More and more moulding shops ask to rent automation instead of buying it, so I want our own take-out robot for injection moulding machines: three servo axes and a tool that flips through 90 degrees. It sits on top of the press, reaches into the open mould, takes the part out and sets it down next to the machine. We'd build 400 a year. They'll run round the clock in warm, oily halls, a pick every 20 seconds, and get craned and trucked between customers far more often than a bought robot.

Payload is 15 kg including the gripper, with its centre up to 80 mm in front of the tool face. I need at least 2.2 m of travel along the beam, 700 mm in the mould's opening direction and 1,050 mm up and down, at 2, 1.2 and 2.5 m/s. It has to set parts down 1.2 m past the last riser bolts. The flip should take no more than 0.6 s, and the tool should come back to within 0.2 mm once at rest. If the power fails, the vertical arm must not drop. Customers provide the fence.

It bolts to our standard riser: eight M16 in two rows 160 mm apart, four per row at 200 mm. Our grippers have four M6 on 60 x 80 mm, with an 8 mm and a 6 mm dowel 80 mm apart. Send a simple vacuum gripper with each robot, good for 3 kg parts. Customers give us 400 V three-phase, 3.4 kW at most, air at 6 bar and a Euromap 67 socket. For transport it stands on its own feet, within 3.5 m long, 2.3 m high and 350 kg.

**Design reasoning**

I call the travel along the beam Z, the stroke in the mould's opening direction X and the vertical stroke Y. The loads stack up from the tool. I estimate 30 kg for the vertical arm, 42 kg for the X arm and 27 kg for the carriage. With 15 kg of payload, Y moves 45 kg, X 87 kg and Z 114 kg.

**What hangs past the riser**

The worst place is the far end of Z with X fully out. The arm's middle is then 1.37 m past the last riser bolts, or 1.34 m past the main body of the mounting pad, and the vertical arm hangs 1.04 m to the side of the beam. That load bends and twists the beam, so I want a closed section: a 203 x 114 x 6.35 steel tube. Its second moment is about 8.4 million mm4, so 114 kg at 1.34 m sags it by 1,118 x 1,341³ / (3 x 210,000 x 8.4 million) = 0.5 mm. The same section in aluminium would sag 1.5 mm. The twist from the X arm and the loaded vertical arm is about 0.7 mrad, or 0.8 mm at the lowest tool position. Both repeat for the same position and load, so teaching absorbs them.

A welded tube is no guide surface. I weld on three flat strips for two rails and a rack, straighten the beam to 0.3 mm, then grind the strips in one holding. They start at 6.35 mm and finish at 5.9 mm. The mounting pad is ground parallel to them. It is nearly as wide as the tube, so its welds lie by the side walls, and two tapered tails run 240 mm on towards the overhung side.

**Three axes, two kinds of drive**

Ball screws drop out first. At 2 m/s a 20 mm lead needs 6,000 rpm on a screw more than 2.2 m long. A belt would do for Z, but its stretch grows with free length; a fixed module 2 rack is equally stiff everywhere. A 30-tooth pinion moves 188 mm per turn. Behind a 5:1 gearbox, a 2.4 N m motor gives 2.4 x 5 / 0.03 = 400 N, or 380 N after losses, and 790 N peak. That accelerates 114 kg at 6.9 m/s². At 2.5 m/s the motor runs at 3,980 rpm.

For Y a snapped belt would drop the arm, so it gets the same rack, pinion and gearbox. Gravity takes 45 x 9.81 = 441 N of the 505 N rated; the 1,100 N peak lifts at 14.6 m/s². The motor holds 2.65 N m at rest, and its spring-applied brake holds 9 N m. A telescopic arm would save height, but 2.3 m leaves room for a plain one 1,565 mm long, with one rail and one set of blocks.

X is level, so a snapped belt drops nothing there, though only the end stops still to come would catch the arm. A belt also saves more than 3 kg of steel rack on the arm. A 25 mm AT5 belt is clamped at both ends of the arm and wrapped round a 32-tooth pulley on the carriage by two idlers. It moves 160 mm per turn. The 1.2 N m motor and 7:1 gearbox give 310 N, and 650 N peak, for 7.5 m/s² on 87 kg.

Z runs on two size 25 rails 160 mm apart. With X out and the tool level, the vertical arm and payload put 441 x 1.12 / 0.16 / 2 = 1.5 kN on each block, about 2.5 kN with the X arm and the direct weight, and about 5 kN when Y pulls fully. The X blocks are only 122 mm apart along the stroke, and the front pair carries about 2 kN each before the X arm's weight and more than twice that when Y pulls fully. They are the hardest-worked guides here, and their life needs checking against the make we buy.

The X arm is an extrusion with 230 mm deep side walls and wings for its rails. The vertical arm is a 64 x 70 mm extrusion. If Z accelerates fully with the arm down, the payload alone bends it about 2 mm, so Z should travel with the arm up.

**Flipping the part**

A fourth servo would need its own leads through all three energy chains. Air is already needed for vacuum, so a 63 mm cylinder turns the wrist through a link and a 40 mm crank. Its full bore does the lifting: 1,870 N less a tenth for friction, on a 30.6 mm lever when level, gives 51 N m. The payload sits 130 mm from the pivot and asks 19 N m at rest, and 48 N m while Y lifts at full force. That margin is thin, so 80 mm is a hard limit. Two shock absorbers set the end positions. A closed-centre valve holds the wrist when its coils are off.

The supplied gripper has four 40 mm cups. At 0.6 bar of vacuum they pull 300 N, or 150 N across the face with a friction of 0.5. With a 3 kg part Y lifts only 33 kg, so at full force the part asks 3 x 1,100 / 33 = 100 N. Heavier parts need another gripper.

**How 400 a year shapes the pieces**

Both profiles justify dies: about 410 m and 630 m a year. Screw ports, T-slots and stock for the guide seats come with the section, and only the seats are milled. Carriage, head and wrist plates are 19 mm 6061, milled because blocks and dowels need true pockets and bores. Brackets are laser-cut and bent, and cabinet and box are folded steel. The nose, carriage hood and valve cover are ABS mouldings with 3 mm walls and draft. Pinions are hobbed 16MnCr5, case-hardened and ground. Motors, gearboxes, guides, racks, chains, cylinder and switchgear are bought.

**Leads, assembly and moving house**

The Z chain carries nine lines in three bays and two layers. The X chain gives each of its six lines a bay, and the Y chain carries only bus and air. The drives sit in a cabinet fixed to the beam, so mains wiring doesn't travel.

The beam is finished first, then rails and blocks, cabinet, carriage, X arm, vertical arm and wrist, with the chains and hoods last. Slots in the gearbox plates set the rack mesh. Before a Y motor or gearbox comes off, the arm is let down onto the buffer under its top cap.

For transport, two M10 bolts lock Z and X and are otherwise parked in the beam's back. Two eyes and a third sling round the arm lift the robot. Its steel stands bolt off.

**Against the brief**

- Travel: met as drawn, 2,500, 780 and 1,200 mm, and to be checked again with the end stops, which may take up to 300, 80 and 150 mm. Set-down past the last bolts: met as drawn, 1.37 m, of which they may take 0.17 m.
- Speeds: met by motor speed and force, 2.5, 1.5 and 3 m/s against 2, 1.2 and 2.5.
- Payload: met at the drives for force, 441 N of Y's 505 N, but not yet for heat. At the wrist it is to be tested: 51 N m against 48 holds only while at least 5.6 of the customer's 6 bar reach the cylinder. If less arrives, Y must keep to 800 N whenever the tool is level, which asks 35 N m. The guides' life under it is to be checked.
- 20 s cycle: met on time. Full strokes there and back, with two dips of Y, take about 6.6 s at peak force, and about 6.8 s with Y's limits below. The Y motor's heat in a warm hall is to be worked out over the cycle and tested, since with 15 kg gravity alone takes 441 N of its 505 N; gentler ramps and the brake during waits will help.
- Oily halls: open. The cabinet's fan draws hall air in through bare slots, so it needs a filter, and the cabinet's heat is to be worked out with it.
- Round-the-clock life: to be tested. I estimate a 32 MPa stress range in the pad's welds with X out, against 53 MPa allowed for ten million cycles, about six years. Full Y force at the far end raises it to about 57 MPa. That is for stops, not for every cycle, so past the riser the motion settings must hold Y to 800 N, which gives 32 + 25 x (800 - 441) / (1,100 - 441) = 46 MPa.
- Flip in 0.6 s: to be tested; I set the throttles for 0.5 s.
- 0.2 mm at rest: to be tested.
- No drop on power failure: to be tested. The brake holds 3.4 times the load. Left to the safety relay it would close only after 0.6 s, and until then the drives would have to hold the arm on stored energy. So the Y drive has to be set to close it as soon as the arm stands or its own voltage sags, with the 0.6 s only as a backstop. The test has to show that the stored energy lasts until the brake has closed.
- Riser and gripper patterns and Euromap 67: met as drawn, with eight M16 at 200 mm in rows 160 mm apart, four M6 on 60 x 80 mm, 8 and 6 mm dowels 80 mm apart, and a 50-pole press plug.
- Vacuum gripper for 3 kg: to be tested on real parts.
- 3.4 kW: not shown yet, as the sum below leaves only 7% on estimated losses. These are to be worked out from the makers' data, and the draw measured when the first robot is run in; if it is too high, the 2 kW limit must come down. The motors' 3.1 kW and the 24 V supply's 0.24 kW leave almost nothing for losses, and at full force Y alone would briefly take 1,100 N x 3 m/s = 3.3 kW, or 3.54 kW with the 24 V supply, and losses come on top. So the settings must let only one axis speed up at a time and hold all three together to 2 kW at the racks and the belt, which Z's 790 N x 2.5 m/s just fits. I estimate 0.9 kW of losses in gearboxes, motors and drives, and 0.27 kW for the 24 V supply with its own losses: 2 + 0.9 + 0.27 = 3.17 kW. Above 1.8 m/s Y's force eases off, to 667 N at 3 m/s. That still beats gravity's 441 N and costs about 0.01 s a lift.
- Transport: met on size, 3.16 m long and 2.07 m high, or 2.11 m with Y at its top, within 3.5 and 2.3 m. Mass is estimated at 280 kg without the stands, about 305 kg with them, and is to be weighed. For frequent craning and trucking, the eyes, their M6 screws, the lock bolts, the stands and Y's brake, which alone holds the vertical arm, are still to be worked out against shocks.

One more miss stays open: the buffers only take a run-in at set-up speed. From full speed the drives do the stopping, and Z needs about 2.5² / (2 x 6.9) = 0.45 m, so the fence has to allow for it. If a drive fails at speed, Z hits its buffer with 0.5 x 114 x 2.5² = 356 J, so all three axes need hydraulic end stops for full speed and drive force. X brings 0.5 x 87 x 1.5² = 98 J and Y 0.5 x 45 x 3² = 203 J, before drive force and gravity. Still to be worked out are the stops' stroke, their seats and the load on the guides: over 50 mm Z would stop at 2.5² / (2 x 0.05) = 63 m/s², and X has only 27.5 mm of height between carriage and arm. The stops may take some of the spare travel.

**Runaway axes**

Stopping a runaway axis is missed: the model that follows doesn't have the hydraulic end stops yet. They hold up its release, because people can be hurt without them. So does the power failure test of Y's brake, for the same reason.

design.py (build123d, millimetres) builds the pieces and their assembly, and ends with product, the parts list, where each made piece names the folder of its shop programs. Its other words: bodies: what moves as one, the first standing still; joins: how the copies of a body hold; joints: a tree, each at 0 in the pose drawn; loops: pins that close a linkage; couples: gears, screws, belts and cables; cables: drawn only; order: each copy with the way it comes from, and how far; show: about six seconds of the product at work; beside: lies by the product; edge: stands at a table's edge; yearly: how many are made in a year; spec: the ratings, loads, sizes and flows of such a product; drives: what moves each axis; tools: tool points with their payload. Part 1 of 5:

FILE: design.py
"""Three-axis servo take-out robot for injection moulding machines."""

import math
from collections import namedtuple
from functools import cache

from build123d import *


# ---------------------------------------------------------------- stock and standards
SHEET, SHEET_HEAVY, BRACKET, STRAP = 1.52, 1.9, 3.04, 4.76
PLATE_THIN, PLATE_FLAT, PLATE_HALF, PLATE_MID, PLATE = 6.35, 9.53, 12.7, 15.875, 19.05
BEND_R = {SHEET: 2, SHEET_HEAVY: 2, BRACKET: 3, STRAP: 6}
PITCH = {3: 0.5, 4: 0.7, 5: 0.8, 6: 1, 8: 1.25, 10: 1.5, 16: 2}
CLEAR = {3: 3.4, 4: 4.5, 5: 5.5, 6: 6.6, 8: 9, 10: 11}
COUNTERBORE = {5: (9.5, 5.5), 6: (11, 6.5), 8: (15, 8.5)}
HEAD = {"ISO4762": {3: (5.5, 3), 4: (7, 4), 5: (8.5, 5), 6: (10, 6), 8: (13, 8), 10: (16, 10)},
        "ISO7045": {3: (5.6, 2.4)}, "ISO10642": {5: (11.2, 3.1), 6: (13.44, 3.72)},
        "ISO7380": {4: (7.6, 2.2), 5: (9.5, 2.75), 6: (10.5, 3.3), 8: (14, 4.4)}, "TAPPING": {4.2: (8, 3.5)}}
COUNTERSINK = {5: 11.4, 6: 13.6}
HEX_KEY = {3: 2.5, 4: 3, 5: 4, 6: 5, 8: 6, 10: 8}
WASHERS = {"Idler washer": (8.4, 16, 4), "End washer M8": (8.4, 23, 4), "End washer M5": (5.3, 18, 3), "Lock washer": (5.3, 10, 0.6),
           "Slot washer": (6.4, 12, 1.6), "Tray washer": (6.4, 11, 0.7)}
CLINCH_HOLE = 5.4  # for self-clinching nuts M4
G18 = (9.728, 0.907)  # pipe thread G1/8, ISO 228: diameter, pitch
PLAY = 0.05  # between the parts of a bought unit
LEAD_IN = 0.5
WALL, DRAFT = 3, 1.5  # of the red mouldings
EAST, WEST, BACK, FRONT, UP, DOWN = (1, 0, 0), (-1, 0, 0), (0, 1, 0), (0, -1, 0), (0, 0, 1), (0, 0, -1)
ON, UNDER = (Align.CENTER, Align.CENTER, Align.MIN), (Align.CENTER, Align.CENTER, Align.MAX)

# Profile rail guides, ISO 12090 sizes 20 and 25
Guide = namedtuple("Guide", "rail_w rail_h screw seat height block_w block_l across along")
GUIDE_Z = Guide(23, 22, 6, 13, 36, 48, 92, 35, 35)
GUIDE_X = Guide(20, 16.5, 5, 8, 30, 44, 79, 32, 36)
GUIDE_Y = GUIDE_Z._replace(block_l=109, along=50)
RAIL_PITCH, RAIL_END = 60, 25
# Blocks lie in milled pockets, rails on milled or ground faces, all bare of paint. One side of each axis lies against a datum, and the other follows it
SEAT, SEAT_R, SEAT_SLACK, SEAT_STOCK, BLOCK_GRIP = 2.5, 7, 1, 0.5, 8.5

# Planetary gearboxes with their servo flanges, 80 and 60 mm
Drive = namedtuple("Drive", "size length pilot circle screw shoulder collar shaft reach key key_top end_screw motor_pilot motor_circle motor_shaft")
DRIVE_80 = Drive(80, 92, 60, 70, 6, 25, 16, 20, 56, 6, 12.5, 8, 70, 90, 19)
DRIVE_60 = Drive(60, 70, 40, 52, 5, 17, 14, 14, 38, 5, 9, 5, 50, 70, 14)
MOTOR_LENGTH = {"Z": 135, "X": 108, "Y": 158}
RATIO = {"Z": 5, "X": 7, "Y": 5}
MOTOR_FLANGE, MOTOR_CAP, PILOT_DEPTH = 8, 16, 3.5

# Racks and pinions, DIN 867
MODULE, PINION_TEETH, FELT_TEETH, PRESSURE_ANGLE, BACKLASH = 2, 30, 17, 20, 0.1
TOOTH_PITCH = math.pi * MODULE
PINION_R, FELT_R = MODULE * PINION_TEETH / 2, MODULE * FELT_TEETH / 2
RACK, RACK_HOLE, RACK_SEAT = 24, 9, 17
RACK_LINE = RACK - MODULE
PINION_L, PINION_FACE, PINION_HUB, PINION_RECESS, PINION_BORE_L = 48, 23, 40, 30, 41

Z_RANGE, X_RANGE, Y_RANGE, WRIST_RANGE = (-1075, 1425), (0, 780), (-1160, 40), (0, 90)
OVERTRAVEL = 15  # to the buffers, which take a run-in at set-up speed; from full speed the drives brake under control, also in an emergency stop

# ---------------------------------------------------------------- beam
BEAM_L, BEAM_W, BEAM_H, BEAM_WALL, BEAM_R, BEAM_TOP = 3154, 203.2, 114.3, 6.35, 9.5, 420
Z_RAIL_X, Z_RAIL_L, Z_RAIL_Y = -1500, 2930, 80
Z_RACK_BACK, Z_RACK_TEETH, Z_RACK_LEAD, Z_RACK_PITCH = -29, 418, 180, 125
# The beam is straightened to 0.3 after welding; then its seat strips are ground in one holding, and its pad parallel to them. No mill here is so long
WELD_STOCK = 0.45
STRIP_T = PLATE_THIN - WELD_STOCK
STRIPS = {"Master seat": (-12, 31.75), "Rail seat": (-13.4, 25.4), "Rack seat": (-6.5, 25.4)}  # front edge, from the rail's middle or the rack's back, and width
DATUM_PIN, DATUM_PIN_L, DATUM_PIN_OUT = 4, 8, 3  # the front rail and the rack are pushed against a row of these
CAM_X, CAM_Y, CAM_L, CAM_W, CAM, CAM_PITCH = -1217, -46.5, 960, 15.875, 19.05, 120
# The seat for the riser on the press is as wide as the beam, so that its welds lie under the side walls
PAD_X, PAD_L, PAD_W, PAD_T, PAD_PITCH, PAD_ACROSS, PAD_WINDOW = -430, 660, 200, PLATE - WELD_STOCK, 200, 160, (160, 110)
PAD_TAIL, PAD_TAIL_ROOT, PAD_TAIL_TIP = 240, 56, 18  # two tapered tails reach past the riser on the overhung side, and end the welds softly
STAND_X, STAND_W, STAND_SPAN, STAND_T, STAND_BOLT = (-1260, 1008), 101.6, 170, 9.525, 45
STAND_PAD_W, STAND_PAD_L = 76.2, 140
FOOT_LONG, FOOT_SHORT = (555, (245, 505)), (385, (245, 345))  # length, anchor holes
STOP_X, STOP_Y, STOP_L, STOP_W = 1534, 38, 88, 54
STOP_HOLES = [(x, y) for x in (-4, 34) for y in (-18, 18)]
EYE_X, EYE_Z, EYE_R, EYE_HOLE, EYE_LUG, RING_Z = 6, 36, 28, 35, -31, 33
RING_D, RING_WALL, RING_W = 42, 6, 22
TRAY_X, TRAY_L, TRAY_W, TRAY_BACK, TRAY_LIP, TRAY_SCREW = 160, 709, 126, 60, 34, 42
TRAY_HOLES = (86, 336, 586)
TRAY_GAP = 1
RATING_PLATE, SPARE_HOLE = (-1442, -53, 98, 46), (-1180, -68)
# For shipping and craning two bolts lock Z and X through the carriage plate; in service they are parked in the beam's back
LOCK_BOLT, LOCK_BOLT_L, Z_LOCK, X_LOCK, LOCK_PARKS = 10, 70, (137, 35), (19, 140), (-60, -20)

# ---------------------------------------------------------------- cabinet and interface box
CABINET_X, CABINET_Z, CABINET_L, CABINET_D, CABINET_H = -294, 308, 884, 354, 102
CABINET_LIP, HOOD_SKIRT = 18, 24
CABINET_BOLTS = [(x, 83) for x in (-140, 140)]
CORNER_Z, CORNER_H, CORNER_LEGS, CORNER_BOLT, CORNER_BOLT_PITCH = 69, 54, (36, 100), 22, 28  # angles in the rear corners
HOOD_SCREWS = [(y, 87) for y in (-120, -250)]
MAIN_SWITCH, HOOD_FRONT_SCREW = (376, 44), (332, 28)
SWITCH_PANEL, SWITCH_PASS = (318, 412, 76), 56  # the switch stays in the tub's front wall, and the hood slides over its handle
PRESS_SOCKET, PRESS_FLANGE, PRESS_SCREWS, PRESS_CUTOUT = (-285, 40), (102, 56), (92, 42), (74, 48)  # Euromap 67: housing size 32A, two inserts of 25 poles
PENDANT_SOCKET = (-180, 52)
CABLE_WINDOW, GROMMET_WALL = (-60, 22, 88, 28), 1.5
TUB_EARTH, HOOD_EARTH, BEAM_EARTH, LUG_T, LUG_L = (343, -158), (290, 62), (350, 70), 0.8, 18
CABINET_GLANDS = [(380, -130), (380, -185)]
FAN, FAN_SIZE, FAN_SCREW_PITCH, VENTS = (392, -250), 80, 71.5, [(-415, -210), (-257, -210)]
BOX_AT, BOX_L, BOX_D, BOX_H, BOX_FOOT = (-414, -132), 292, 200, 141, 5
BOX_GLANDS = [(-62, 86), (-62, 36)]
BOX_UPRIGHT, AIR_UNIT_Z, BOX_GROMMET, SMALL_GROMMET = (124, 126), 85, (-30, -45), 10  # the air unit hangs on the back of the box, in reach from the floor
GLAND_HOLE = 25.5
# Bought units that two screws hold by their ears: length between the ears, width, height
UNITS = {"Servo drive": (190, 130, 70), "Power supply": (110, 60, 85), "Mains filter": (110, 50, 55), "Controller": (110, 90, 45),
         "Circuit breaker": (85, 54, 70), "Contactor": (70, 45, 80), "Safety relay": (95, 23, 80), "Brake resistor": (160, 30, 60),
         "Area relay": (95, 23, 80), "Press interface": (110, 90, 50), "Terminal strip": (70, 36, 32), "Air unit": (80, 40, 43), "Valve terminal": (70, 80, 50), "Ejector": (70, 18, 52)}
EAR, EAR_T = 14, 3
CABINET_UNITS = {"Servo drive": [(-20, -205, 90), (120, -205, 90), (260, -205, 90)], "Power supply": [(-160, -315, 0)], "Mains filter": [(-335, -315, 0)],
                 "Controller": [(-160, -225, 0)], "Circuit breaker": [(-395, -67, 90)], "Contactor": [(-190, -62, 90), (-135, -62, 90)],
                 "Safety relay": [(-170, -148, 0)], "Brake resistor": [(130, -335, 0)], "Area relay": [(-238, -72, 90)], "Press interface": [(-310, -80, 90)]}  # x, y, turn
BOARD_L, BOARD_W, BOARD_T, BOARD_HOLES, STANDOFF, TERMINAL_H = 100, 70, 1.6, (92, 62), 12, 8.6
CABINET_BOARD = (-335, -215)

# ---------------------------------------------------------------- carriage (origin: under its plate, on the arm's and the beam's centre lines)
ARM_X = -184
Z_BLOCK_X, X_RAIL_X, X_BLOCK_Y = (-138, 102), 55, (-8, 114)
Z_DRIVE_X, Z_DRIVE_Y = -145, Z_RACK_BACK + RACK_LINE + PINION_R
Z_FELT = (Z_DRIVE_X + 9 * TOOTH_PITCH, Z_RACK_BACK + RACK_LINE + FELT_R)
CARRIAGE_OUTLINE = [(-188, -108), (129, -108), (129, -138), (349, -138), (349, -62), (290, -62), (290, 26), (205, 26), (205, 56), (262, 56), (262, 175),
                    (116, 175), (116, 163), (-81, 163), (-81, 108), (-188, 108)]
PINION_PASS = 66
GEAR_PLATE_L, GEAR_PLATE_W, GEAR_PLATE_SLOTS = 130, 86, (104, 56)
AREA_SWITCH = (154, CAM_Y)
BAR_Y, BAR_L, BAR_W, BAR_H, BAR_HOLES, BUFFER_Z = 81, 132, 19.05, 22.225, (-35, 35), 13
BUFFER_D, BUFFER_L, BUFFER_STUD = 20, 15, 9
SWITCH_L, SWITCH_GAP = 50, 1.5
X_DRIVE = (214, 112)
BRIDGE_L, BRIDGE_W, BRIDGE_H, BRIDGE_T, BRIDGE_GAP, BRIDGE_BOLTS = 80, 92, 55, 12, 60, (56, 76)
HOOD_AT, HOOD_L, HOOD_W, HOOD_H, HOOD_NOTCH = (199, -37), 140, 126, 236, (14, 76, 48)
HOOD_EARS = [(77, -40, 0), (77, 30, 0), (-25, 70, 90)]
HOOD_UNITS = {"Terminal strip": [(212, -68, 0)]}
CARRIAGE_EARTH = (150, -108)
MOULD_EAR_W, MOULD_EAR_T = 14, 4

# AT5 belt, 25 wide, and its wheels
BELT_PITCH, BELT_W, BELT_BACK, BELT_TOOTH, BELT_TEETH, BELT_X, BELT_Z = 5, 25, 1.5, 1.2, 205, 118, -1
PULLEY_TEETH, PULLEY_D, PULLEY_L, PULLEY_RECESS, PULLEY_BORE_L = 32, 49.7, 32, 20, 25
IDLER_D, IDLER_FLANGE, IDLER_L, IDLER_LIP, IDLER_Z = 40, 44, 31, 2, 11
IDLER_SEAT, IDLER_BORE = 9, 24
IDLER_SPREAD = (PULLEY_D + IDLER_D) / 2 + BELT_BACK
IDLER_BEARING, WRIST_BEARING = (12, 17, 28, 8), (20, 27, 42, 12)  # 6001 and 6004: bore, inner ring, outside, width
BELT_SQUEEZED, BELT_BITE = BELT_BACK - 0.15, 0.2  # its back under the clamp plates; how far the idlers press into it
CLAMP_L, CLAMP_H, CLAMP_HOLES, CLAMP_PULL, GROOVE = 40, 48, (25, 38), 7, (29, 3.7, 1.3)
ANCHOR_Y, ANCHOR_L, ANCHOR_HEAD, ANCHOR_T, ANCHOR_DROP, ANCHOR_BOLT_X, ANCHOR_REACH = -999, 72, 25, 16, 21, 73, 26

# ---------------------------------------------------------------- demoulding arm (origin: under its profile, at the head)
HEAD_Y = 177
ARM_H, ARM_HALF, ARM_WALL, WING, WING_T, WEB_Z, BAND = 230, 46, 6, 86, 10, 120, 9
SLOT_X, LEDGE_X = 26, 36.5
ARM_PORTS = [(s * 31.5, z) for z in (18.5, 208) for s in (-1, 1)]
PORT, PORT_DEPTH = 6.8, 22
ARM_DOWELS = [(s * (ARM_HALF - BAND / 2), WEB_Z) for s in (-1, 1)]
DOWEL_SLOT_DEPTH = 11.5
X_RAIL_L, X_RAIL_END = 1020, 30
ARM_RIB, ARM_SEAT_END, ARM_EARTH = 40, 66, (74, -330)  # inner face of the rails' shoulders, outer edge of their seats
NOSE_Y, NOSE_Z, NOSE_SLANT, NOSE_GAP = -1043, -16, 38, 1
COVER_HALF, COVER_FLAT, COVER_END, COVER_KNEE, COVER_TUCK, COVER_FOOT = 102, 50, -77, 20, 20, 70
COVER_KINK, COVER_LAND = 22, 8  # the shoulder leaves the flat top at an angle, and runs straight before it rolls
KINK = math.radians(COVER_KINK)
ROLL_X = COVER_FLAT + (BEND_R[SHEET] + SHEET) * math.sin(KINK) + COVER_LAND * math.cos(KINK)
SHOULDER_R = (COVER_HALF - ROLL_X) / (1 - math.sin(KINK))
SHOULDER_X = COVER_HALF - SHOULDER_R
SHOULDER_Z = ARM_H - (BEND_R[SHEET] + SHEET) * (1 - math.cos(KINK)) - COVER_LAND * math.sin(KINK) - SHOULDER_R * math.cos(KINK)
COVER_TOP_X, COVER_TOP_Y, COVER_FOOT_X, COVER_FOOT_Y = 41.5, (-97, -397, -697), 79, (-97, -497, -897)
COVER_WINDOW = (-367, 80, 16, 52)  # middle, length, and its angles on the shoulder
ARM_WAYS = {"motor": (ARM_HALF, -385, 175), "air": (ARM_HALF, -353, 175), "out": (-ARM_HALF, -47, 170), "top": (0, -117, ARM_H)}  # cable holes
WAY_D = 25
CAP_ROWS = [(-6, -3), (4, 9), (20, 26), (36, 42), (48, 49), (110, 57), (170, 55), (191, 48), (211, 38), (226, 27), (238, 15), (246, 4)]  # height, bulge
CAP_GROOVES, CAP_GROOVE_PITCH, CAP_GROOVE_TOP, CAP_GROOVE_DEPTH, CAP_FLANKS = 5, 29, 171, 5, (12, 5)
CAP_BOSSES = [(s * 68, along) for along in (78, 205) for s in (-1, 1)]
NOSE_TAB, NOSE_NECK, NOSE_T_W, NOSE_T_L, NOSE_T_Y, NOSE_SCREW_Y = 40, 60, 97, 80, -782, -789
X_STOP_L, X_STOP_W, X_STOP_BOLT = 38, 38.1, 10
SPACER_D, SPACER_L, SPACER_PITCH, SPACER_THREAD = 20, 57, 36, 15.5
X_BRACKET_W, X_BRACKET_OVER = 64, 14
HEAD_OUTLINE = [(-60, -25), (114.8, -25), (114.8, 15), (70, 60), (70, 170), (134, 225), (134, 323), (22, 323), (22, 349), (-46, 349), (-46, 84), (-60, 70)]
HEAD_TOP, HEAD_TOP_BOLTS = 349, (-32, 9)
Y_RAIL_X, Y_BLOCK_Z, Y_DRIVE_X, Y_DRIVE_Z = -8.5, (93, 293), 69, 277
Y_FELT = (Y_DRIVE_X - PINION_R + FELT_R, Y_DRIVE_Z - 11 * TOOTH_PITCH)
Y_SWITCH, Y_STOP = (74, 40), (-44, 55)
CHAIN_PLATE_OUTLINE = [(-44, 231), (-105, 231), (-162, 295), (-162, 489), (-44, 489)]
CHAIN_PLATE_Y, CHAIN_PLATE_TAB, TIE_SLOT = -74, (-41, 18), (326, 74, 8)  # the slot takes the ties of the leads: height, length, width

# ---------------------------------------------------------------- vertical arm (origin: foot of its profile, middle of the rail face)
MAST_X, MAST_Z, MAST_L, MAST_W, MAST_D, MAST_FACE, MAST_WALL = 7, -25, 1565, 64, 70, 9, 4.5
MAST_PORTS = [(s * 21, y) for y in (30, 59) for s in (-1, 1)]
MAST_WAYS = (180, 860)  # hoses run inside
FLAG_Z, FLAG_H, FLAG_FACE, FLAG_REACH, FLAG_BOLTS = 60, 100, -8, 45, (-25, 25)  # the arm-up switch sees it over the top 80 of the stroke
Y_RAIL_TOP, Y_RAIL_L, Y_RACK_TEETH, Y_RACK_LEAD, Y_RACK_PITCH, Y_RACK_END = 1563, 1555, 224, 200, 50, 38
MAST_CAP_NOSE, TOP_BUFFER_X = -57, -20
VALVE_X, VALVE_Z, VALVE_W, VALVE_H, VALVE_D, VALVE_ROUND = -224, 1120, 122, 360, 85, 42  # the red cover
VALVE_NOTCH = (-145, 50, 34)
VALVE_PLATE_RIGHT, VALVE_PLATE_STEP, VALVE_RIM = 173, 85, 17
VALVE_UNITS = {"Valve terminal": [(0, -50, 0)], "Ejector": [(0, 20, 0), (0, 48, 0)]}
VALVE_BOARD = (0, 118)
ANGLE_Z, ANGLE_H, ANGLE_BOLTS, ANGLE_Y, ANGLE_X = 1068, 275, (-110, 0, 110), MAST_PORTS[-1][1], -59

# wrist. The cylinder stands before the pivot, so that its full bore lifts the tool to 90 degrees and holds it there.
PIVOT_Y, PIVOT_DROP, CRANK, CRANK_ANGLE, LINK_L, CYLINDER_OFFSET = 141, 104, 40, 130, 60, -30
WRIST_HALF, WRIST_FRONT, WRIST_BACK, CHEEK_GAP, CHEEK_R, CHEEK_BOLTS, CHEEK_DOWELS = 58, -26, 173, 80, 30, (-10, 10), (-23, 23)
WRIST_BUFFER, WRIST_DOWEL, WRIST_DOWEL_SLOT = (-51, -15), 6, 7
SWIVEL_W, SWIVEL_HUB, SWIVEL_FACE, SWIVEL_SLOT, SWIVEL_SLOT_FLOOR = 76, 26, 38, 12.4, 19.5
SWIVEL_BASE, SWIVEL_ARM, SWIVEL_ARM_END, SWIVEL_LOBE, SWIVEL_LOBE_R, SWIVEL_FILLET = 34, 75, -20, (-38, -18, 43), 12, 10
LINK_T, LINK_R, LINK_W, PIN, CRANK_PIN_L, ROD_PIN_L = 12, 10, 14, 10, 70, 24
PRESS, PIN_PRESS, SLIP, GRIND = 0.02, 0.03, 0.03, 0.3  # on a diameter
CYLINDER, CYLINDER_BORE, CYLINDER_L, CYLINDER_BOLTS, ROD, ROD_THREAD, ROD_PASS = 76, 63, 109, 56.5, 16, 16, 30  # ISO 21287, 63 x 60
CLEVIS, CLEVIS_END, CLEVIS_CROTCH, CLEVIS_TOP = 25, -10, 11.5, 22  # heights above its pin
# Each absorber meets a hardened button, whose face lies in a plane through the pivot; the first stops the tool upright, the second level
STRIKERS, STRIKER_D, STRIKER_H, STRIKER_SHANK = [(0, -65), (28, 65)], 16, 5, 8
ABSORBER_D, ABSORBER_PITCH, ABSORBER_L, ABSORBER_NUT, ADAPTER_D, ADAPTER_L = 14, 1.5, 116, (21, 7), 18, 30
BLOCK_AT, BLOCK_W, BLOCK_H, BLOCK_BOLTS, BLOCK_DOWEL = (36, -53), 38.1, 51, [(11, -10), (11, 10)], (-11, 12)  # holds the second absorber
TOOL_L, TOOL_W, TOOL_T, TOOL_BOLTS, TOOL_TAPS, TOOL_DOWEL = 80, 100, 12, (44, 40), (60, 80), 40
TOOL_BOLT_SHIFT, TOOL_DOWELS = -6, (8, 6)  # unequal dowels let a gripper on one way only
GRIPPER_L, GRIPPER_W, CUPS, CUP_D, CUP_L = 190, 110, (150, 70), 40, 34
CRANK_Y, CRANK_Z = CRANK * math.cos(math.radians(CRANK_ANGLE)), CRANK * math.sin(math.radians(CRANK_ANGLE))
ROD_PIN_Z = CRANK_Z + math.sqrt(LINK_L**2 - (CYLINDER_OFFSET - CRANK_Y) ** 2)
ROD_RANGE = (-58, 2)

# ---------------------------------------------------------------- energy chains
LINK_PITCH, CHAIN_H, CHAIN_SIDE, CHAIN_BAR, CHAIN_END_T, CHAIN_FOLD = 46, 35, 8, 5, 8, 36
Chain = namedtuple("Chain", "width bays links start bend sense closing")  # the bend begins at link `start` and takes `bend` links; pin `closing` goes in last
CHAINS = {"Z": Chain(93, 3, 38, 15.5, 6.4, 1, 37), "X": Chain(131, 6, 26, 10.5, 8, -1, 25), "Y": Chain(93, 3, 26, 17.5, 7, 1, 1)}
DIVIDER, DIVIDER_L = 2.5, 16
SHELF = (-3, -1)  # parts the narrow chain's bays into a layer for thin leads and one for thick
Z_CHAIN_START, X_CHAIN_START, Y_CHAIN_START = (205, -161.5), (204, -196), (-106, 329)
X_TRAY_END, X_TRAY_BOLT_Y = -480, -127
CHAIN_ARM_X, CHAIN_ARM_FOOT, CHAIN_ARM_BOLTS, CHAIN_ARM_SIDE = (284, 575), (296, 349), (308, 337), 51
SOCKET_X, SOCKET_ANGLE, SOCKET_BOLTS = 326, 43, 66
PENDANT_X, PENDANT_Z, PENDANT_LEAN, PENDANT, PENDANT_STUDS = 527, 110, 27, (36, 130, 180), (0, 40)
PENDANT_DROP, STOP_BUTTON = 38, (-100, 20)
STUD_D, STUD_HEAD, STUD_PLAY, HOLDER_H = 8, 14, 0.4, 50  # the pendant hangs by two studs in a slot


# ---------------------------------------------------------------- features
def frame(origin, x_dir=EAST, z_dir=UP):
    return Plane(origin, x_dir=x_dir, z_dir=z_dir).location


def facing(way, points):
    """Places on a face whose outward normal is `way`."""
    return [Plane(point, z_dir=way).location for point in points]


def level(z, points, way=UP):
    return facing(way, [(x, y, z) for x, y in points])


def grid(length, width, x=0, y=0):
    return [(x + i * length / 2, y + j * width / 2) for i in (-1, 1) for j in (-1, 1)]


def grid_corners(length, width, x=0, y=0):
    a, b, c, d = grid(length, width, x, y)
    return [a, c, d, b]


def square_on(circle):
    return grid(circle / math.sqrt(2), circle / math.sqrt(2))


def within(frames, places):
    return [outer * inner for outer in frames for inner in places]


def sunk(places, depth):
    return [place * Pos(0, 0, -depth) for place in places]


def seen_from(origin, places):
    return [origin.inverse() * place for place in places]


def block(x0, x1, y0, y1, z0, z1, mode=Mode.ADD):
    with Locations((x0, y0, z0)):
        Box(x1 - x0, y1 - y0, z1 - z0, align=Align.MIN, mode=mode)


def disc(d, z0, z1, at=(0, 0), mode=Mode.ADD):
    with Locations((*at, z0)):
        Cylinder(d / 2, z1 - z0, align=ON, mode=mode)


def drill(places, d, depth):
    with Locations(*places):
        Cylinder(d / 2, depth, align=UNDER, mode=Mode.SUBTRACT)


def tap(places, d, depth):
    """A blind thread, drilled three pitches deeper."""
    drill(places, d, depth)
    drill(places, round(d - PITCH[d] + 0.001, 1), depth + 3 * PITCH[d])


def counterbore(places, screw, depth):
    drill(places, CLEAR[screw], depth)
    drill(places, *COUNTERBORE[screw])


def seat_floors(guide, places):
    """Places are (a block's own place, its datum side or 0)."""
    with BuildSketch(*[at * Pos(0, -side * SEAT_SLACK / 2, guide.height) for at, side in places]) as floors:
        RectangleRounded(guide.block_l + 2 * SEAT_R, guide.block_w + SEAT_SLACK, SEAT_R)
    return floors.sketch


def block_seats(guide, places):
    """Pockets for guide blocks, with the holes for their screws from the plate's other side."""
    extrude(seat_floors(guide, places), amount=-SEAT, mode=Mode.SUBTRACT)
    mouths = sunk(within([at for at, _ in places], block_holes(guide)), SEAT - PLATE)
    drill(mouths, CLEAR[guide.screw], PLATE)
    drill(mouths, COUNTERBORE[guide.screw][0], PLATE - SEAT - BLOCK_GRIP)


def countersink(places, screw, depth):
    drill(places, CLEAR[screw], depth)
    with Locations(*places):
        Cone(0, COUNTERSINK[screw] / 2, COUNTERSINK[screw] / 2, align=UNDER, mode=Mode.SUBTRACT)


def bore(places, d, depth):
    """A seat with a lead-in."""
    drill(places, d, depth)
    with Locations(*places):
        Cone(d / 2 - LEAD_IN, d / 2 + LEAD_IN, 2 * LEAD_IN, align=UNDER, mode=Mode.SUBTRACT)


def slab(corners, thickness, radius=0, plane=Plane.XY, mode=Mode.ADD):
    with BuildSketch(plane) as outline:
        Polygon(*corners, align=None)
        if radius:
            fillet(outline.vertices(), radius)
    extrude(outline.sketch, amount=thickness, dir=plane.z_dir, mode=mode)


def turned(profile):
    """A body of revolution about z, from (radius, z) corners."""
    with BuildSketch(Plane.XZ) as section:
        Polygon(*profile, align=None)
    revolve(section.sketch, Axis.Z)


def flange(at, out, toward, width, leg, t, angle=90, radius=None):
    """A bend and its leg. `at` is the middle of the line where the bend starts, on its hollow side. Gives the same for the leg's end."""
    radius = radius or BEND_R[t]
    plane = Plane(at, x_dir=out, z_dir=Vector(out).cross(Vector(toward)))
    with BuildSketch(plane) as section:
        with BuildLine():
            inner, outer = JernArc((0, 0), (1, 0), radius, angle), JernArc((0, -t), (1, 0), radius + t, angle)
            run = (inner % 1) * leg
            Polyline(inner @ 1, inner @ 1 + run, outer @ 1 + run, outer @ 1)
            Line((0, 0), (0, -t))
        make_face()
    extrude(section.sketch, amount=width / 2, both=True)
    cos, sin = math.cos(math.radians(angle)), math.sin(math.radians(angle))
    return plane.from_local_coords(inner @ 1 + run), plane.x_dir * cos + plane.y_dir * sin, plane.y_dir * cos - plane.x_dir * sin


def gear_outline(teeth, backlash):
    """Involute teeth, one of them on +x."""
    pitch, angle = MODULE * teeth / 2, math.radians(PRESSURE_ANGLE)
    base, root, tip = pitch * math.cos(angle), pitch - 1.25 * MODULE, pitch + MODULE
    involute = lambda a: math.tan(a) - a
    half = lambda r: (TOOTH_PITCH / 2 - backlash) / 2 / pitch + involute(angle) - involute(math.acos(min(1, base / r)))
    polar = lambda r, a: (r * math.cos(a), r * math.sin(a))
    radii = [base + (tip - base) * share for share in (0, 0.1, 0.3, 0.6, 1)]
    with BuildSketch() as outline:
        with BuildLine():
            for k in range(teeth):
                middle, step = 2 * math.pi * k / teeth, 2 * math.pi / teeth
                for side in (-1, 1):
                    Line(polar(root, middle + side * half(base)), polar(base, middle + side * half(base)))
                    Spline(*[polar(r, middle + side * half(r)) for r in radii])
                ThreePointArc(polar(tip, middle - half(tip)), polar(tip, middle), polar(tip, middle + half(tip)))
                ThreePointArc(polar(root, middle + half(base)), polar(root, middle + step / 2), polar(root, middle + step - half(base)))
        make_face()
    return outline.sketch


# ---------------------------------------------------------------- where the links and their main pieces stand
def chain_angle(axis, hinge, travel=0):
    """How far a hinge of an energy chain is bent: the loop rolls on at half the axis' speed."""
    chain = CHAINS[axis]
    start = chain.start + chain.sense * travel / 2 / LINK_PITCH
    return 180 / chain.bend * min(1, max(0, min(hinge - start + 1, start + chain.bend - hinge)))


def chain_links(axis, start):
    places = [start]
    for hinge in range(1, CHAINS[axis].links):
        places.append(places[-1] * Pos(LINK_PITCH, 0, 0) * Rot(0, -chain_angle(axis, hinge), 0))
    return places


def chain_end_holes(axis):
    return level(-CHAIN_H / 2, grid(20, CHAINS[axis].width - 29, x=LINK_PITCH / 2), DOWN)


def bay_middle(axis, k):
    chain = CHAINS[axis]
    return (k - (chain.bays - 1) / 2) * (chain.width - 2 * CHAIN_SIDE + DIVIDER) / chain.bays


def rail_holes(length, end):
    return [(end + RAIL_PITCH * k, 0) for k in range(int((length - end) // RAIL_PITCH) + 1) if end + RAIL_PITCH * k < length - 10]


def rack_holes(teeth, end, pitch):
    return [(end + pitch * k, RACK_HOLE) for k in range(int((teeth * TOOTH_PITCH - end - 10) // pitch) + 1)]


def block_holes(guide):
    return level(guide.height, grid(guide.along, guide.across))


def unit_places(origin, table, name):
    return [origin * Pos(x, y, 0) * Rot(0, 0, turn) for x, y, turn in table[name]]


def unit_holes(origin, table):
    return [at * Pos(side * (UNITS[name][0] + EAR) / 2, 0, 0) for name in table for at in unit_places(origin, table, name) for side in (-1, 1)]


BEAM = Pos(0, 0, BEAM_TOP)
CABINET = Pos(CABINET_X, -BEAM_W / 2, CABINET_Z)
CABINET_FLOOR = CABINET * Pos(0, 0, SHEET_HEAVY)
CORNERS = [CABINET * Pos(side * (CABINET_L / 2 - SHEET_HEAVY), -SHEET_HEAVY, CORNER_Z) * Rot(0, 90 - 90 * side, 0) for side in (-1, 1)]
BOX = Pos(*BOX_AT, BOX_FOOT)
BOX_BASE_D = BOX_D - 2 * (SHEET + BEND_R[SHEET])
BOX_REAR = BOX * frame((0, BOX_BASE_D / 2 + BEND_R[SHEET_HEAVY] + SHEET_HEAVY, AIR_UNIT_Z), WEST, BACK)
STANDS = [Pos(STAND_X[0], 0, 0), Pos(STAND_X[1], 0, 0) * Rot(0, 0, 180)]
STAND_H = BEAM_TOP - BEAM_H - PLATE_HALF - STAND_T
STOPS = [BEAM * Pos(-STOP_X, STOP_Y, 0) * Rot(0, 0, 180), BEAM * Pos(STOP_X, STOP_Y, 0)]
TRAYS = [BEAM * Pos(TRAY_X + k * (TRAY_L + TRAY_GAP), -BEAM_W / 2, -BEAM_H - SHEET_HEAVY) for k in (0, 1)]
Z_RAILS = [BEAM * Pos(Z_RAIL_X, side * Z_RAIL_Y, STRIP_T) for side in (-1, 1)]
Z_RACK = BEAM * Pos(ARM_X + Z_DRIVE_X - Z_RACK_LEAD * TOOTH_PITCH, Z_RACK_BACK, STRIP_T)
CAM_STRIP = BEAM * Pos(CAM_X, CAM_Y, 0)

CARRIAGE = BEAM * Pos(ARM_X, 0, STRIP_T + GUIDE_Z.height - SEAT)
DECK = CARRIAGE * Pos(0, 0, PLATE)
ARM_RISE = GUIDE_X.height - SEAT
Z_BLOCKS = [CARRIAGE * Pos(x, y, SEAT - GUIDE_Z.height) for x in Z_BLOCK_X for y in (-Z_RAIL_Y, Z_RAIL_Y)]
X_BLOCKS = [DECK * frame((side * X_RAIL_X, y, ARM_RISE), FRONT, DOWN) for side in (-1, 1) for y in X_BLOCK_Y]  # their nipples look away from the head plate
BRIDGE = DECK * Pos(*X_DRIVE, 0)
IDLERS = [DECK * Pos(BELT_X - BELT_BITE + IDLER_D / 2, X_DRIVE[1] + side * IDLER_SPREAD, 0) for side in (-1, 1)]
HOOD = DECK * Pos(*HOOD_AT, 0)
BUFFER_BAR = DECK * Pos(0, BAR_Y, 0)

ARM = DECK * Pos(0, HEAD_Y, ARM_RISE)
X_RAILS = [ARM * frame((side * X_RAIL_X, 0, 0), FRONT, DOWN) for side in (-1, 1)]
NOSE_IN_ARM = Pos(0, NOSE_Y, NOSE_Z) * Rot(90 - NOSE_SLANT, 0, 0)
NOSE = ARM * NOSE_IN_ARM
X_STOP_Y = BAR_Y - BAR_L / 2 - BUFFER_L - OVERTRAVEL - X_RANGE[1] - HEAD_Y - X_STOP_L / 2
BELT_END = PLATE + CLAMP_L
CLAMPS = [ARM * frame((BELT_X - BELT_BACK, y, BELT_Z), BACK, EAST) for y in (BELT_END - BELT_TEETH * BELT_PITCH + CLAMP_L / 2, BELT_END - CLAMP_L / 2)]
PULL_X = BELT_X - BELT_BACK - CLAMP_PULL
MAST_Y = PLATE - SEAT + GUIDE_Y.height
Y_BLOCKS = [ARM * frame((Y_RAIL_X, MAST_Y, z), DOWN, FRONT) for z in Y_BLOCK_Z]
BLOCK_SEATS = {"Z": list(zip(seen_from(CARRIAGE, Z_BLOCKS), (1, 0, 1, 0))), "X": list(zip(seen_from(CARRIAGE, X_BLOCKS), (0, 0, 1, 1))),
               "Y": list(zip(seen_from(ARM, Y_BLOCKS), (-1, -1)))}

MAST = ARM * Pos(MAST_X, MAST_Y, MAST_Z)
Y_RAIL = MAST * frame((Y_RAIL_X - MAST_X, 0, Y_RAIL_TOP), DOWN, FRONT)
Y_RACK_BACK = Y_DRIVE_X - PINION_R - RACK_LINE
Y_RACK = ARM * frame((Y_RACK_BACK, MAST_Y, Y_DRIVE_Z + Y_RACK_LEAD * TOOTH_PITCH), DOWN, FRONT)
MAST_RIB = (Y_RAIL_X + GUIDE_Y.rail_w / 2 - MAST_X, Y_RACK_BACK - MAST_X)  # the shoulder between rail and rack
FLAG = MAST * Pos(MAST_W / 2, 0, FLAG_Z)
PIVOT = MAST * Pos(0, PIVOT_Y, -PLATE - PIVOT_DROP)
CHEEKS = [PIVOT * frame((side * CHEEK_GAP / 2, 0, 0), (0, side, 0), (side, 0, 0)) for side in (-1, 1)]
CYLINDER_AT = MAST * Pos(0, PIVOT_Y + CYLINDER_OFFSET, 0)
CRANK_PIN, ROD_PIN = PIVOT * Pos(0, CRANK_Y, CRANK_Z), PIVOT * Pos(0, CYLINDER_OFFSET, ROD_PIN_Z)
TOOL = PIVOT * Pos(0, 0, -SWIVEL_FACE - TOOL_T)
STRIKER_SEATS = within([PIVOT], level(-STRIKER_H, STRIKERS))
ABSORBERS = [PIVOT * Rot(angle, 0, 0) * Pos(*at, 0) for angle, at in zip(WRIST_RANGE, STRIKERS)]
ABSORBER_BLOCK = PIVOT * Pos(*BLOCK_AT, PIVOT_DROP)

# each drive: origin on the gearbox's face, z along its shaft, x toward the rack
DRIVES = {"Z": DECK * frame((Z_DRIVE_X, Z_DRIVE_Y, PLATE_HALF), FRONT, DOWN), "X": BRIDGE * frame((0, 0, BRIDGE_H), EAST, DOWN),
          "Y": ARM * frame((Y_DRIVE_X, -PLATE_HALF, Y_DRIVE_Z), WEST, BACK)}
SIZES = {"Z": DRIVE_80, "X": DRIVE_60, "Y": DRIVE_80}
ROTORS = {axis: at * Pos(0, 0, -SIZES[axis].length) for axis, at in DRIVES.items()}
MOTORS = {axis: at * Rot(0, 0, 90 * (axis == "Y")) for axis, at in ROTORS.items()}
FELTS = [CARRIAGE * frame((*Z_FELT, 0), FRONT, DOWN), ARM * frame((Y_FELT[0], PLATE, Y_FELT[1]), WEST, BACK)]

CHAIN_PLATE = ARM * Pos(0, CHAIN_PLATE_Y - STRAP, 0)
LINKS = {"Z": chain_links("Z", BEAM * Pos(*Z_CHAIN_START, CHAIN_H / 2 - BEAM_H)),
         "X": chain_links("X", DECK * frame((*X_CHAIN_START, PLATE_THIN + CHAIN_H / 2), FRONT, UP)),
         "Y": chain_links("Y", CHAIN_PLATE * frame((Y_CHAIN_START[0], STRAP + CHAIN_H / 2, Y_CHAIN_START[1]), UP, BACK))}
END_HOLES = {axis: [within([links[k]], chain_end_holes(axis)) for k in (0, -1)] for axis, links in LINKS.items()}
MOVING_END = {axis: links[-1] * Pos(LINK_PITCH / 2, 0, -CHAIN_H / 2) for axis, links in LINKS.items()}
CHAIN_ARM_H = (DECK.inverse() * MOVING_END["Z"]).position.Z
X_BRACKET_AT = (ARM.inverse() * MOVING_END["X"]).position
X_BRACKET = ARM * Pos(ARM_HALF + SPACER_L, X_BRACKET_AT.Y, WEB_Z)
VALVE_Y = (MAST.inverse() * MOVING_END["Y"]).position.Y
VALVES = MAST * frame((VALVE_X, VALVE_Y, VALVE_Z), EAST, FRONT)
SOCKET = DECK * Pos(SOCKET_X, Z_CHAIN_START[1], CHAIN_ARM_H + STRAP)
PENDANT_AT = DECK * Pos(PENDANT_X, Z_CHAIN_START[1] - CHAIN_ARM_SIDE - STRAP, PENDANT_Z) * Rot(0, PENDANT_LEAN, 0)
BOARDS = [CABINET_FLOOR * Pos(*CABINET_BOARD, 0), VALVES * Pos(*VALVE_BOARD, 0)]

# ---------------------------------------------------------------- hole patterns that two pieces share, on the face that takes the thread
Z_RAIL_HOLES = within(Z_RAILS, level(0, rail_holes(Z_RAIL_L, RAIL_END)))
Z_RACK_HOLES = within([Z_RACK], level(0, rack_holes(Z_RACK_TEETH, Z_RACK_PITCH / 2, Z_RACK_PITCH)))
RAIL_PINS = within(Z_RAILS[:1], level(0, [(x, (GUIDE_Z.rail_w + DATUM_PIN) / 2) for x, _ in rail_holes(Z_RAIL_L, RAIL_END)[::6]]))
RACK_PINS = within([Z_RACK], level(0, [(x, -DATUM_PIN / 2) for x, _ in rack_holes(Z_RACK_TEETH, Z_RACK_PITCH / 2, Z_RACK_PITCH)[::4]]))
LOCK_HOLES = within([DECK], level(0, [Z_LOCK, X_LOCK]))
PARK_TAPS = within([BEAM], facing(BACK, [(x, BEAM_W / 2, -BEAM_H / 2) for x in LOCK_PARKS]))
CAM_HOLES = within([CAM_STRIP], level(0, [(CAM_PITCH * (k + 0.5), 0) for k in range(CAM_L // CAM_PITCH)]))
STOP_TAPS = within(STOPS, level(0, STOP_HOLES))
STAND_TAPS = within(STANDS, level(STAND_H + STAND_T, [(0, -STAND_BOLT), (0, STAND_BOLT)], DOWN))
CABINET_TAPS = within([CABINET], facing(FRONT, [(x, 0, z) for x, z in CABINET_BOLTS]))
CORNER_TAPS = within(CORNERS, facing(FRONT, [(-CORNER_BOLT, SHEET_HEAVY, side * CORNER_BOLT_PITCH / 2) for side in (-1, 1)]))
TRAY_TAPS = within(TRAYS, facing(FRONT, [(x, 0, TRAY_SCREW) for x in TRAY_HOLES]))
SPARE_TAP = within([BEAM], facing(FRONT, [(SPARE_HOLE[0], -BEAM_W / 2, SPARE_HOLE[1])]))
HOOD_TAPS = [*[CABINET * at for side in (-1, 1) for at in facing((side, 0, 0), [(side * CABINET_L / 2, y, z) for y, z in HOOD_SCREWS])],
             *within([CABINET], facing(FRONT, [(HOOD_FRONT_SCREW[0], -CABINET_D, HOOD_FRONT_SCREW[1])]))]
MAIN_SWITCH_AT = CABINET * frame((MAIN_SWITCH[0], -CABINET_D, MAIN_SWITCH[1]), EAST, FRONT)
PRESS_SOCKET_AT = CABINET * frame((-CABINET_L / 2, *PRESS_SOCKET), BACK, WEST)
PRESS_SOCKET_TAPS = within([PRESS_SOCKET_AT], level(0, grid(*PRESS_SCREWS)))
PENDANT_SOCKET_AT = CABINET * frame((CABINET_L / 2, *PENDANT_SOCKET), BACK, EAST)
FAN_TAPS = within([CABINET_FLOOR], level(0, grid(FAN_SCREW_PITCH, FAN_SCREW_PITCH, *FAN)))
EARTH_STUDS = [CABINET_FLOOR * frame((*TUB_EARTH, 0), FRONT, UP), CABINET * frame((HOOD_EARTH[0], -CABINET_D, HOOD_EARTH[1]), WEST, BACK)]
EARTH_TAPS = [CABINET * frame((BEAM_EARTH[0], -SHEET_HEAVY, BEAM_EARTH[1]), WEST, FRONT), DECK * Pos(*CARRIAGE_EARTH, 0), ARM * frame((*ARM_EARTH, WING_T), FRONT, UP)]  # beam, carriage, arm
BOX_TAPS = within([BOX], level(BOX_H - SHEET, [(side * (BOX_L / 2 - 14), 30) for side in (-1, 1)]))
BOX_UNITS, REAR_UNITS = {"Terminal strip": [(-20, -30, 90)]}, {"Air unit": [(0, 0, 0)]}
BOX_FLOOR = BOX * Pos(0, 0, SHEET_HEAVY)
GLANDS = [*within([CABINET], level(0, CABINET_GLANDS, DOWN)), *within([BOX], facing(EAST, [(BOX_L / 2, y, z) for y, z in BOX_GLANDS]))]
CLINCHES = {"Cabinet tub": HOOD_TAPS + PRESS_SOCKET_TAPS + FAN_TAPS + unit_holes(CABINET_FLOOR, CABINET_UNITS),
            "Box base": BOX_TAPS + unit_holes(BOX_FLOOR, BOX_UNITS) + unit_holes(BOX_REAR, REAR_UNITS)}
BOARD_POSTS = [within([at], level(0, grid(*BOARD_HOLES))) for at in BOARDS]

GEAR_PLATE_TAPS = {axis: within([DRIVES[axis]], level(PLATE_HALF, grid(*GEAR_PLATE_SLOTS), DOWN)) for axis in "ZY"}
BRIDGE_TAPS = within([BRIDGE], level(0, grid(*BRIDGE_BOLTS)))
BAR_TAPS = within([BUFFER_BAR], level(0, [(0, y) for y in BAR_HOLES]))
HOOD_EAR_TAPS = within([HOOD], level(0, [ear[:2] for ear in HOOD_EARS]))
X_TRAY_TAPS = within([DECK], level(0, [(X_CHAIN_START[0] + x, X_TRAY_BOLT_Y) for x in (-50, 0, 50)]))
CHAIN_ARM_TAPS = within([DECK], level(0, [(x, Z_CHAIN_START[1] + CHAIN_ARM_SIDE + 30) for x in CHAIN_ARM_BOLTS]))
SOCKET_TAPS = within([SOCKET], level(0, [(-SOCKET_BOLTS / 2, 0), (SOCKET_BOLTS / 2, 0)]))

X_RAIL_HOLES = within(X_RAILS, level(0, rail_holes(X_RAIL_L, X_RAIL_END)))
HEAD_TAPS = within([ARM], facing(BACK, [(x, 0, z) for x, z in ARM_PORTS]))
HEAD_DOWELS = within([ARM], facing(BACK, [(x, 0, z) for x, z in ARM_DOWELS]))
HEAD_TOP_TAPS = within([ARM], level(HEAD_TOP, [(x, PLATE / 2) for x in HEAD_TOP_BOLTS]))
COVER_TAPS = {side: within([ARM], [*level(ARM_H - SHEET, [(side * COVER_TOP_X, y) for y in COVER_TOP_Y]), *level(0, [(side * COVER_FOOT_X, y) for y in COVER_FOOT_Y], DOWN)])
              for side in (-1, 1)}
X_STOP_TAPS = within([ARM], level(0, [(side * X_STOP_BOLT, X_STOP_Y) for side in (-1, 1)], DOWN))
NOSE_TAPS = within([ARM], level(ARM_H, [(side * SLOT_X, NOSE_SCREW_Y) for side in (-1, 1)]))
ANCHOR_TAPS = within([ARM], level(WING_T, [(ANCHOR_BOLT_X, ANCHOR_Y + ANCHOR_L * (k + 0.5) / 3) for k in range(3)]))
SPACER_TAPS = within([X_BRACKET], facing(EAST, [(-SPACER_L, side * SPACER_PITCH / 2, 0) for side in (-1, 1)]))
ARM_BUSHES = [ARM * Plane(at, z_dir=(at[0], 0, not at[0])).location for at in ARM_WAYS.values()]
Y_STOP_TAP = within([ARM], facing(BACK, [(Y_STOP[0], PLATE, Y_STOP[1])]))
Y_SWITCH_AT = ARM * frame((Y_SWITCH[0], 0, Y_SWITCH[1]), UP, FRONT)

Y_RAIL_HOLES = within([Y_RAIL], level(0, rail_holes(Y_RAIL_L, RAIL_END)))
Y_RACK_HOLES = within([Y_RACK], level(0, rack_holes(Y_RACK_TEETH, Y_RACK_END, Y_RACK_PITCH)))
MAST_FOOT_TAPS = within([MAST], level(0, MAST_PORTS, DOWN))
MAST_TOP_TAPS = within([MAST], level(MAST_L, MAST_PORTS))
MAST_BUSHES = within([MAST], facing(BACK, [(0, MAST_D, z) for z in MAST_WAYS]))
ANGLE_TAPS = within([MAST], facing(WEST, [(-MAST_W / 2, ANGLE_Y, ANGLE_Z + z) for z in ANGLE_BOLTS]))
FLAG_TAPS = within([FLAG], facing(EAST, [(0, MAST_PORTS[0][1], z) for z in FLAG_BOLTS]))
VALVE_PLATE_TAPS = within([MAST], facing(BACK, [(ANGLE_X, VALVE_Y + PLATE_THIN, ANGLE_Z + z) for z in ANGLE_BOLTS]))
VALVE_EARS = [(0, side * (VALVE_H / 2 + 7), side * 90) for side in (-1, 1)]
VALVE_EAR_TAPS = within([VALVES], level(0, [ear[:2] for ear in VALVE_EARS]))
CHEEK_TAPS = within(CHEEKS, facing(BACK, [(x, PIVOT_DROP, PLATE_MID / 2) for x in CHEEK_BOLTS]))
BLOCK_TAPS = within([ABSORBER_BLOCK], level(0, BLOCK_BOLTS))
WRIST_DOWELS = [*within(CHEEKS, facing(BACK, [(x, PIVOT_DROP, PLATE_MID / 2) for x in CHEEK_DOWELS])), ABSORBER_BLOCK * Pos(*BLOCK_DOWEL, 0)]
CYLINDER_TAPS = within([CYLINDER_AT], level(0, grid(CYLINDER_BOLTS, CYLINDER_BOLTS), DOWN))
ABSORBER_TAPS = [at * Pos(0, 0, reach) * Rot(180, 0, 0) for at, reach in zip(ABSORBERS, (PIVOT_DROP, -BLOCK_AT[1] - BLOCK_W / 2))]
SWIVEL_TAPS = within([PIVOT], level(-SWIVEL_FACE, grid(*TOOL_BOLTS, y=TOOL_BOLT_SHIFT), DOWN))
GRIPPER_TAPS = within([TOOL], level(0, grid(*TOOL_TAPS), DOWN))
GRIPPER_DOWELS = within([TOOL], level(0, [(0, -TOOL_DOWEL), (0, TOOL_DOWEL)], DOWN))
CUP_TAPS = within([TOOL], level(-PLATE_THIN, grid(*CUPS), DOWN))


# ================================================================ beam, stands and stops
@cache
def make_beam():
    with BuildPart() as beam:
        with BuildSketch(Plane.YZ):
            with Locations((0, -BEAM_H / 2)):
                RectangleRounded(BEAM_W, BEAM_H, BEAM_R)
                RectangleRounded(BEAM_W - 2 * BEAM_WALL, BEAM_H - 2 * BEAM_WALL, BEAM_R - BEAM_WALL, mode=Mode.SUBTRACT)
        extrude(amount=BEAM_L / 2, both=True)
        for d, places in ((6, sunk(Z_RAIL_HOLES + Z_RACK_HOLES, STRIP_T) + STOP_TAPS + TRAY_TAPS + SPARE_TAP + CABINET_TAPS + CORNER_TAPS),
                          (5, CAM_HOLES + sunk(EARTH_TAPS[:1], SHEET_HEAVY)), (LOCK_BOLT, PARK_TAPS + sunk(LOCK_HOLES[:1], DECK.position.Z - BEAM_TOP))):
            drill(seen_from(BEAM, places), d, BEAM_WALL + 1)
    return beam.part

def seat_strip(name, length, screws, pins=()):
    """Stitch-welded on the beam; its threads are tapped through both."""
    front, width = STRIPS[name]
    with BuildPart() as strip:
        block(0, length, front, front + width, -STRIP_T, 0)
        drill(level(0, screws), 6, STRIP_T)
        if pins:
            drill(pins, DATUM_PIN - PIN_PRESS, STRIP_T)
    return strip.part


@cache
def make_master_seat():
    return seat_strip("Master seat", Z_RAIL_L, rail_holes(Z_RAIL_L, RAIL_END), seen_from(Z_RAILS[0], RAIL_PINS))


@cache
def make_rail_seat():
    return seat_strip("Rail seat", Z_RAIL_L, rail_holes(Z_RAIL_L, RAIL_END))


@cache
def make_rack_seat():
    return seat_strip("Rack seat", round(Z_RACK_TEETH * TOOTH_PITCH), rack_holes(Z_RACK_TEETH, Z_RACK_PITCH / 2, Z_RACK_PITCH), seen_from(Z_RACK, RACK_PINS))


@cache
def make_beam_end():
    with BuildPart() as end:
        with BuildSketch():
            RectangleRounded(BEAM_W - BEAM_WALL, BEAM_H - BEAM_WALL, BEAM_R - BEAM_WALL / 2)
            Circle(15, mode=Mode.SUBTRACT)  # vent
        extrude(amount=BRACKET)
    return end.part


@cache
def make_mounting_pad():
    end, side = PAD_L / 2, PAD_W / 2
    half = [(-end, side), (end + PAD_TAIL, side), (end + PAD_TAIL, side - PAD_TAIL_TIP), (end, side - PAD_TAIL_ROOT)]
    with BuildPart() as pad:
        slab([(x, -y) for x, y in half] + half[::-1], -PAD_T, 8)
        with BuildSketch():
            with GridLocations(PAD_PITCH, 0, 3, 1):
                RectangleRounded(*PAD_WINDOW, 20)
        extrude(amount=-PAD_T, mode=Mode.SUBTRACT)
        drill(level(0, [(PAD_PITCH * (k - 1.5), side * PAD_ACROSS / 2) for k in range(4) for side in (-1, 1)]), 16, PAD_T)
    return pad.part


@cache
def make_stand_pad():
    with BuildPart() as pad:
        Box(STAND_PAD_W, STAND_PAD_L, PLATE_HALF, align=ON)
        drill(level(PLATE_HALF, [(0, -STAND_BOLT), (0, STAND_BOLT)]), 10, PLATE_HALF)
    return pad.part


@cache
def make_stand_leg():
    with BuildPart() as leg:
        Box(STAND_W, STAND_T, STAND_H, align=ON)
    return leg.part


@cache
def make_stand_top():
    with BuildPart() as top:
        Box(STAND_W, STAND_SPAN, STAND_T, align=ON)
        drill(level(STAND_T, [(0, -STAND_BOLT), (0, STAND_BOLT)]), CLEAR[10], STAND_T)
    return top.part


def stand_foot(length, holes):
    with BuildPart() as foot:
        block(-STAND_W / 2, STAND_W / 2, 0, length, 0, STAND_T)
        drill(level(STAND_T, [(0, y) for y in holes]), CLEAR[10], STAND_T)
    return foot.part


@cache
def make_long_foot():
    return stand_foot(*FOOT_LONG)


@cache
def make_short_foot():
    return stand_foot(*FOOT_SHORT)


@cache
def make_stop_base():
    with BuildPart() as base:
        slab(grid_corners(STOP_L, STOP_W), PLATE_FLAT, 4)
        drill(level(PLATE_FLAT, STOP_HOLES), CLEAR[6], PLATE_FLAT)
    return base.part


@cache
def make_eye_plate():
    """The lifting eye, with the lug that takes the ring buffer. A third sling, round the arm before the cabinet, keeps the robot level."""
    with BuildPart() as eye:
        with BuildSketch() as outline:
            Polygon((EYE_LUG, 0), (EYE_X + 20, 0), (EYE_X + 20, EYE_Z), (EYE_X, EYE_Z + 12), (EYE_LUG, EYE_Z + 12), align=None)
            with Locations((EYE_X, EYE_Z + 4)):
                Circle(EYE_R)
                Circle(EYE_HOLE / 2, mode=Mode.SUBTRACT)
        extrude(amount=PLATE_HALF / 2, both=True)
        tap(facing(WEST, [(EYE_LUG, RING_Z + 4, 0)]), 6, 11)
    return eye.part
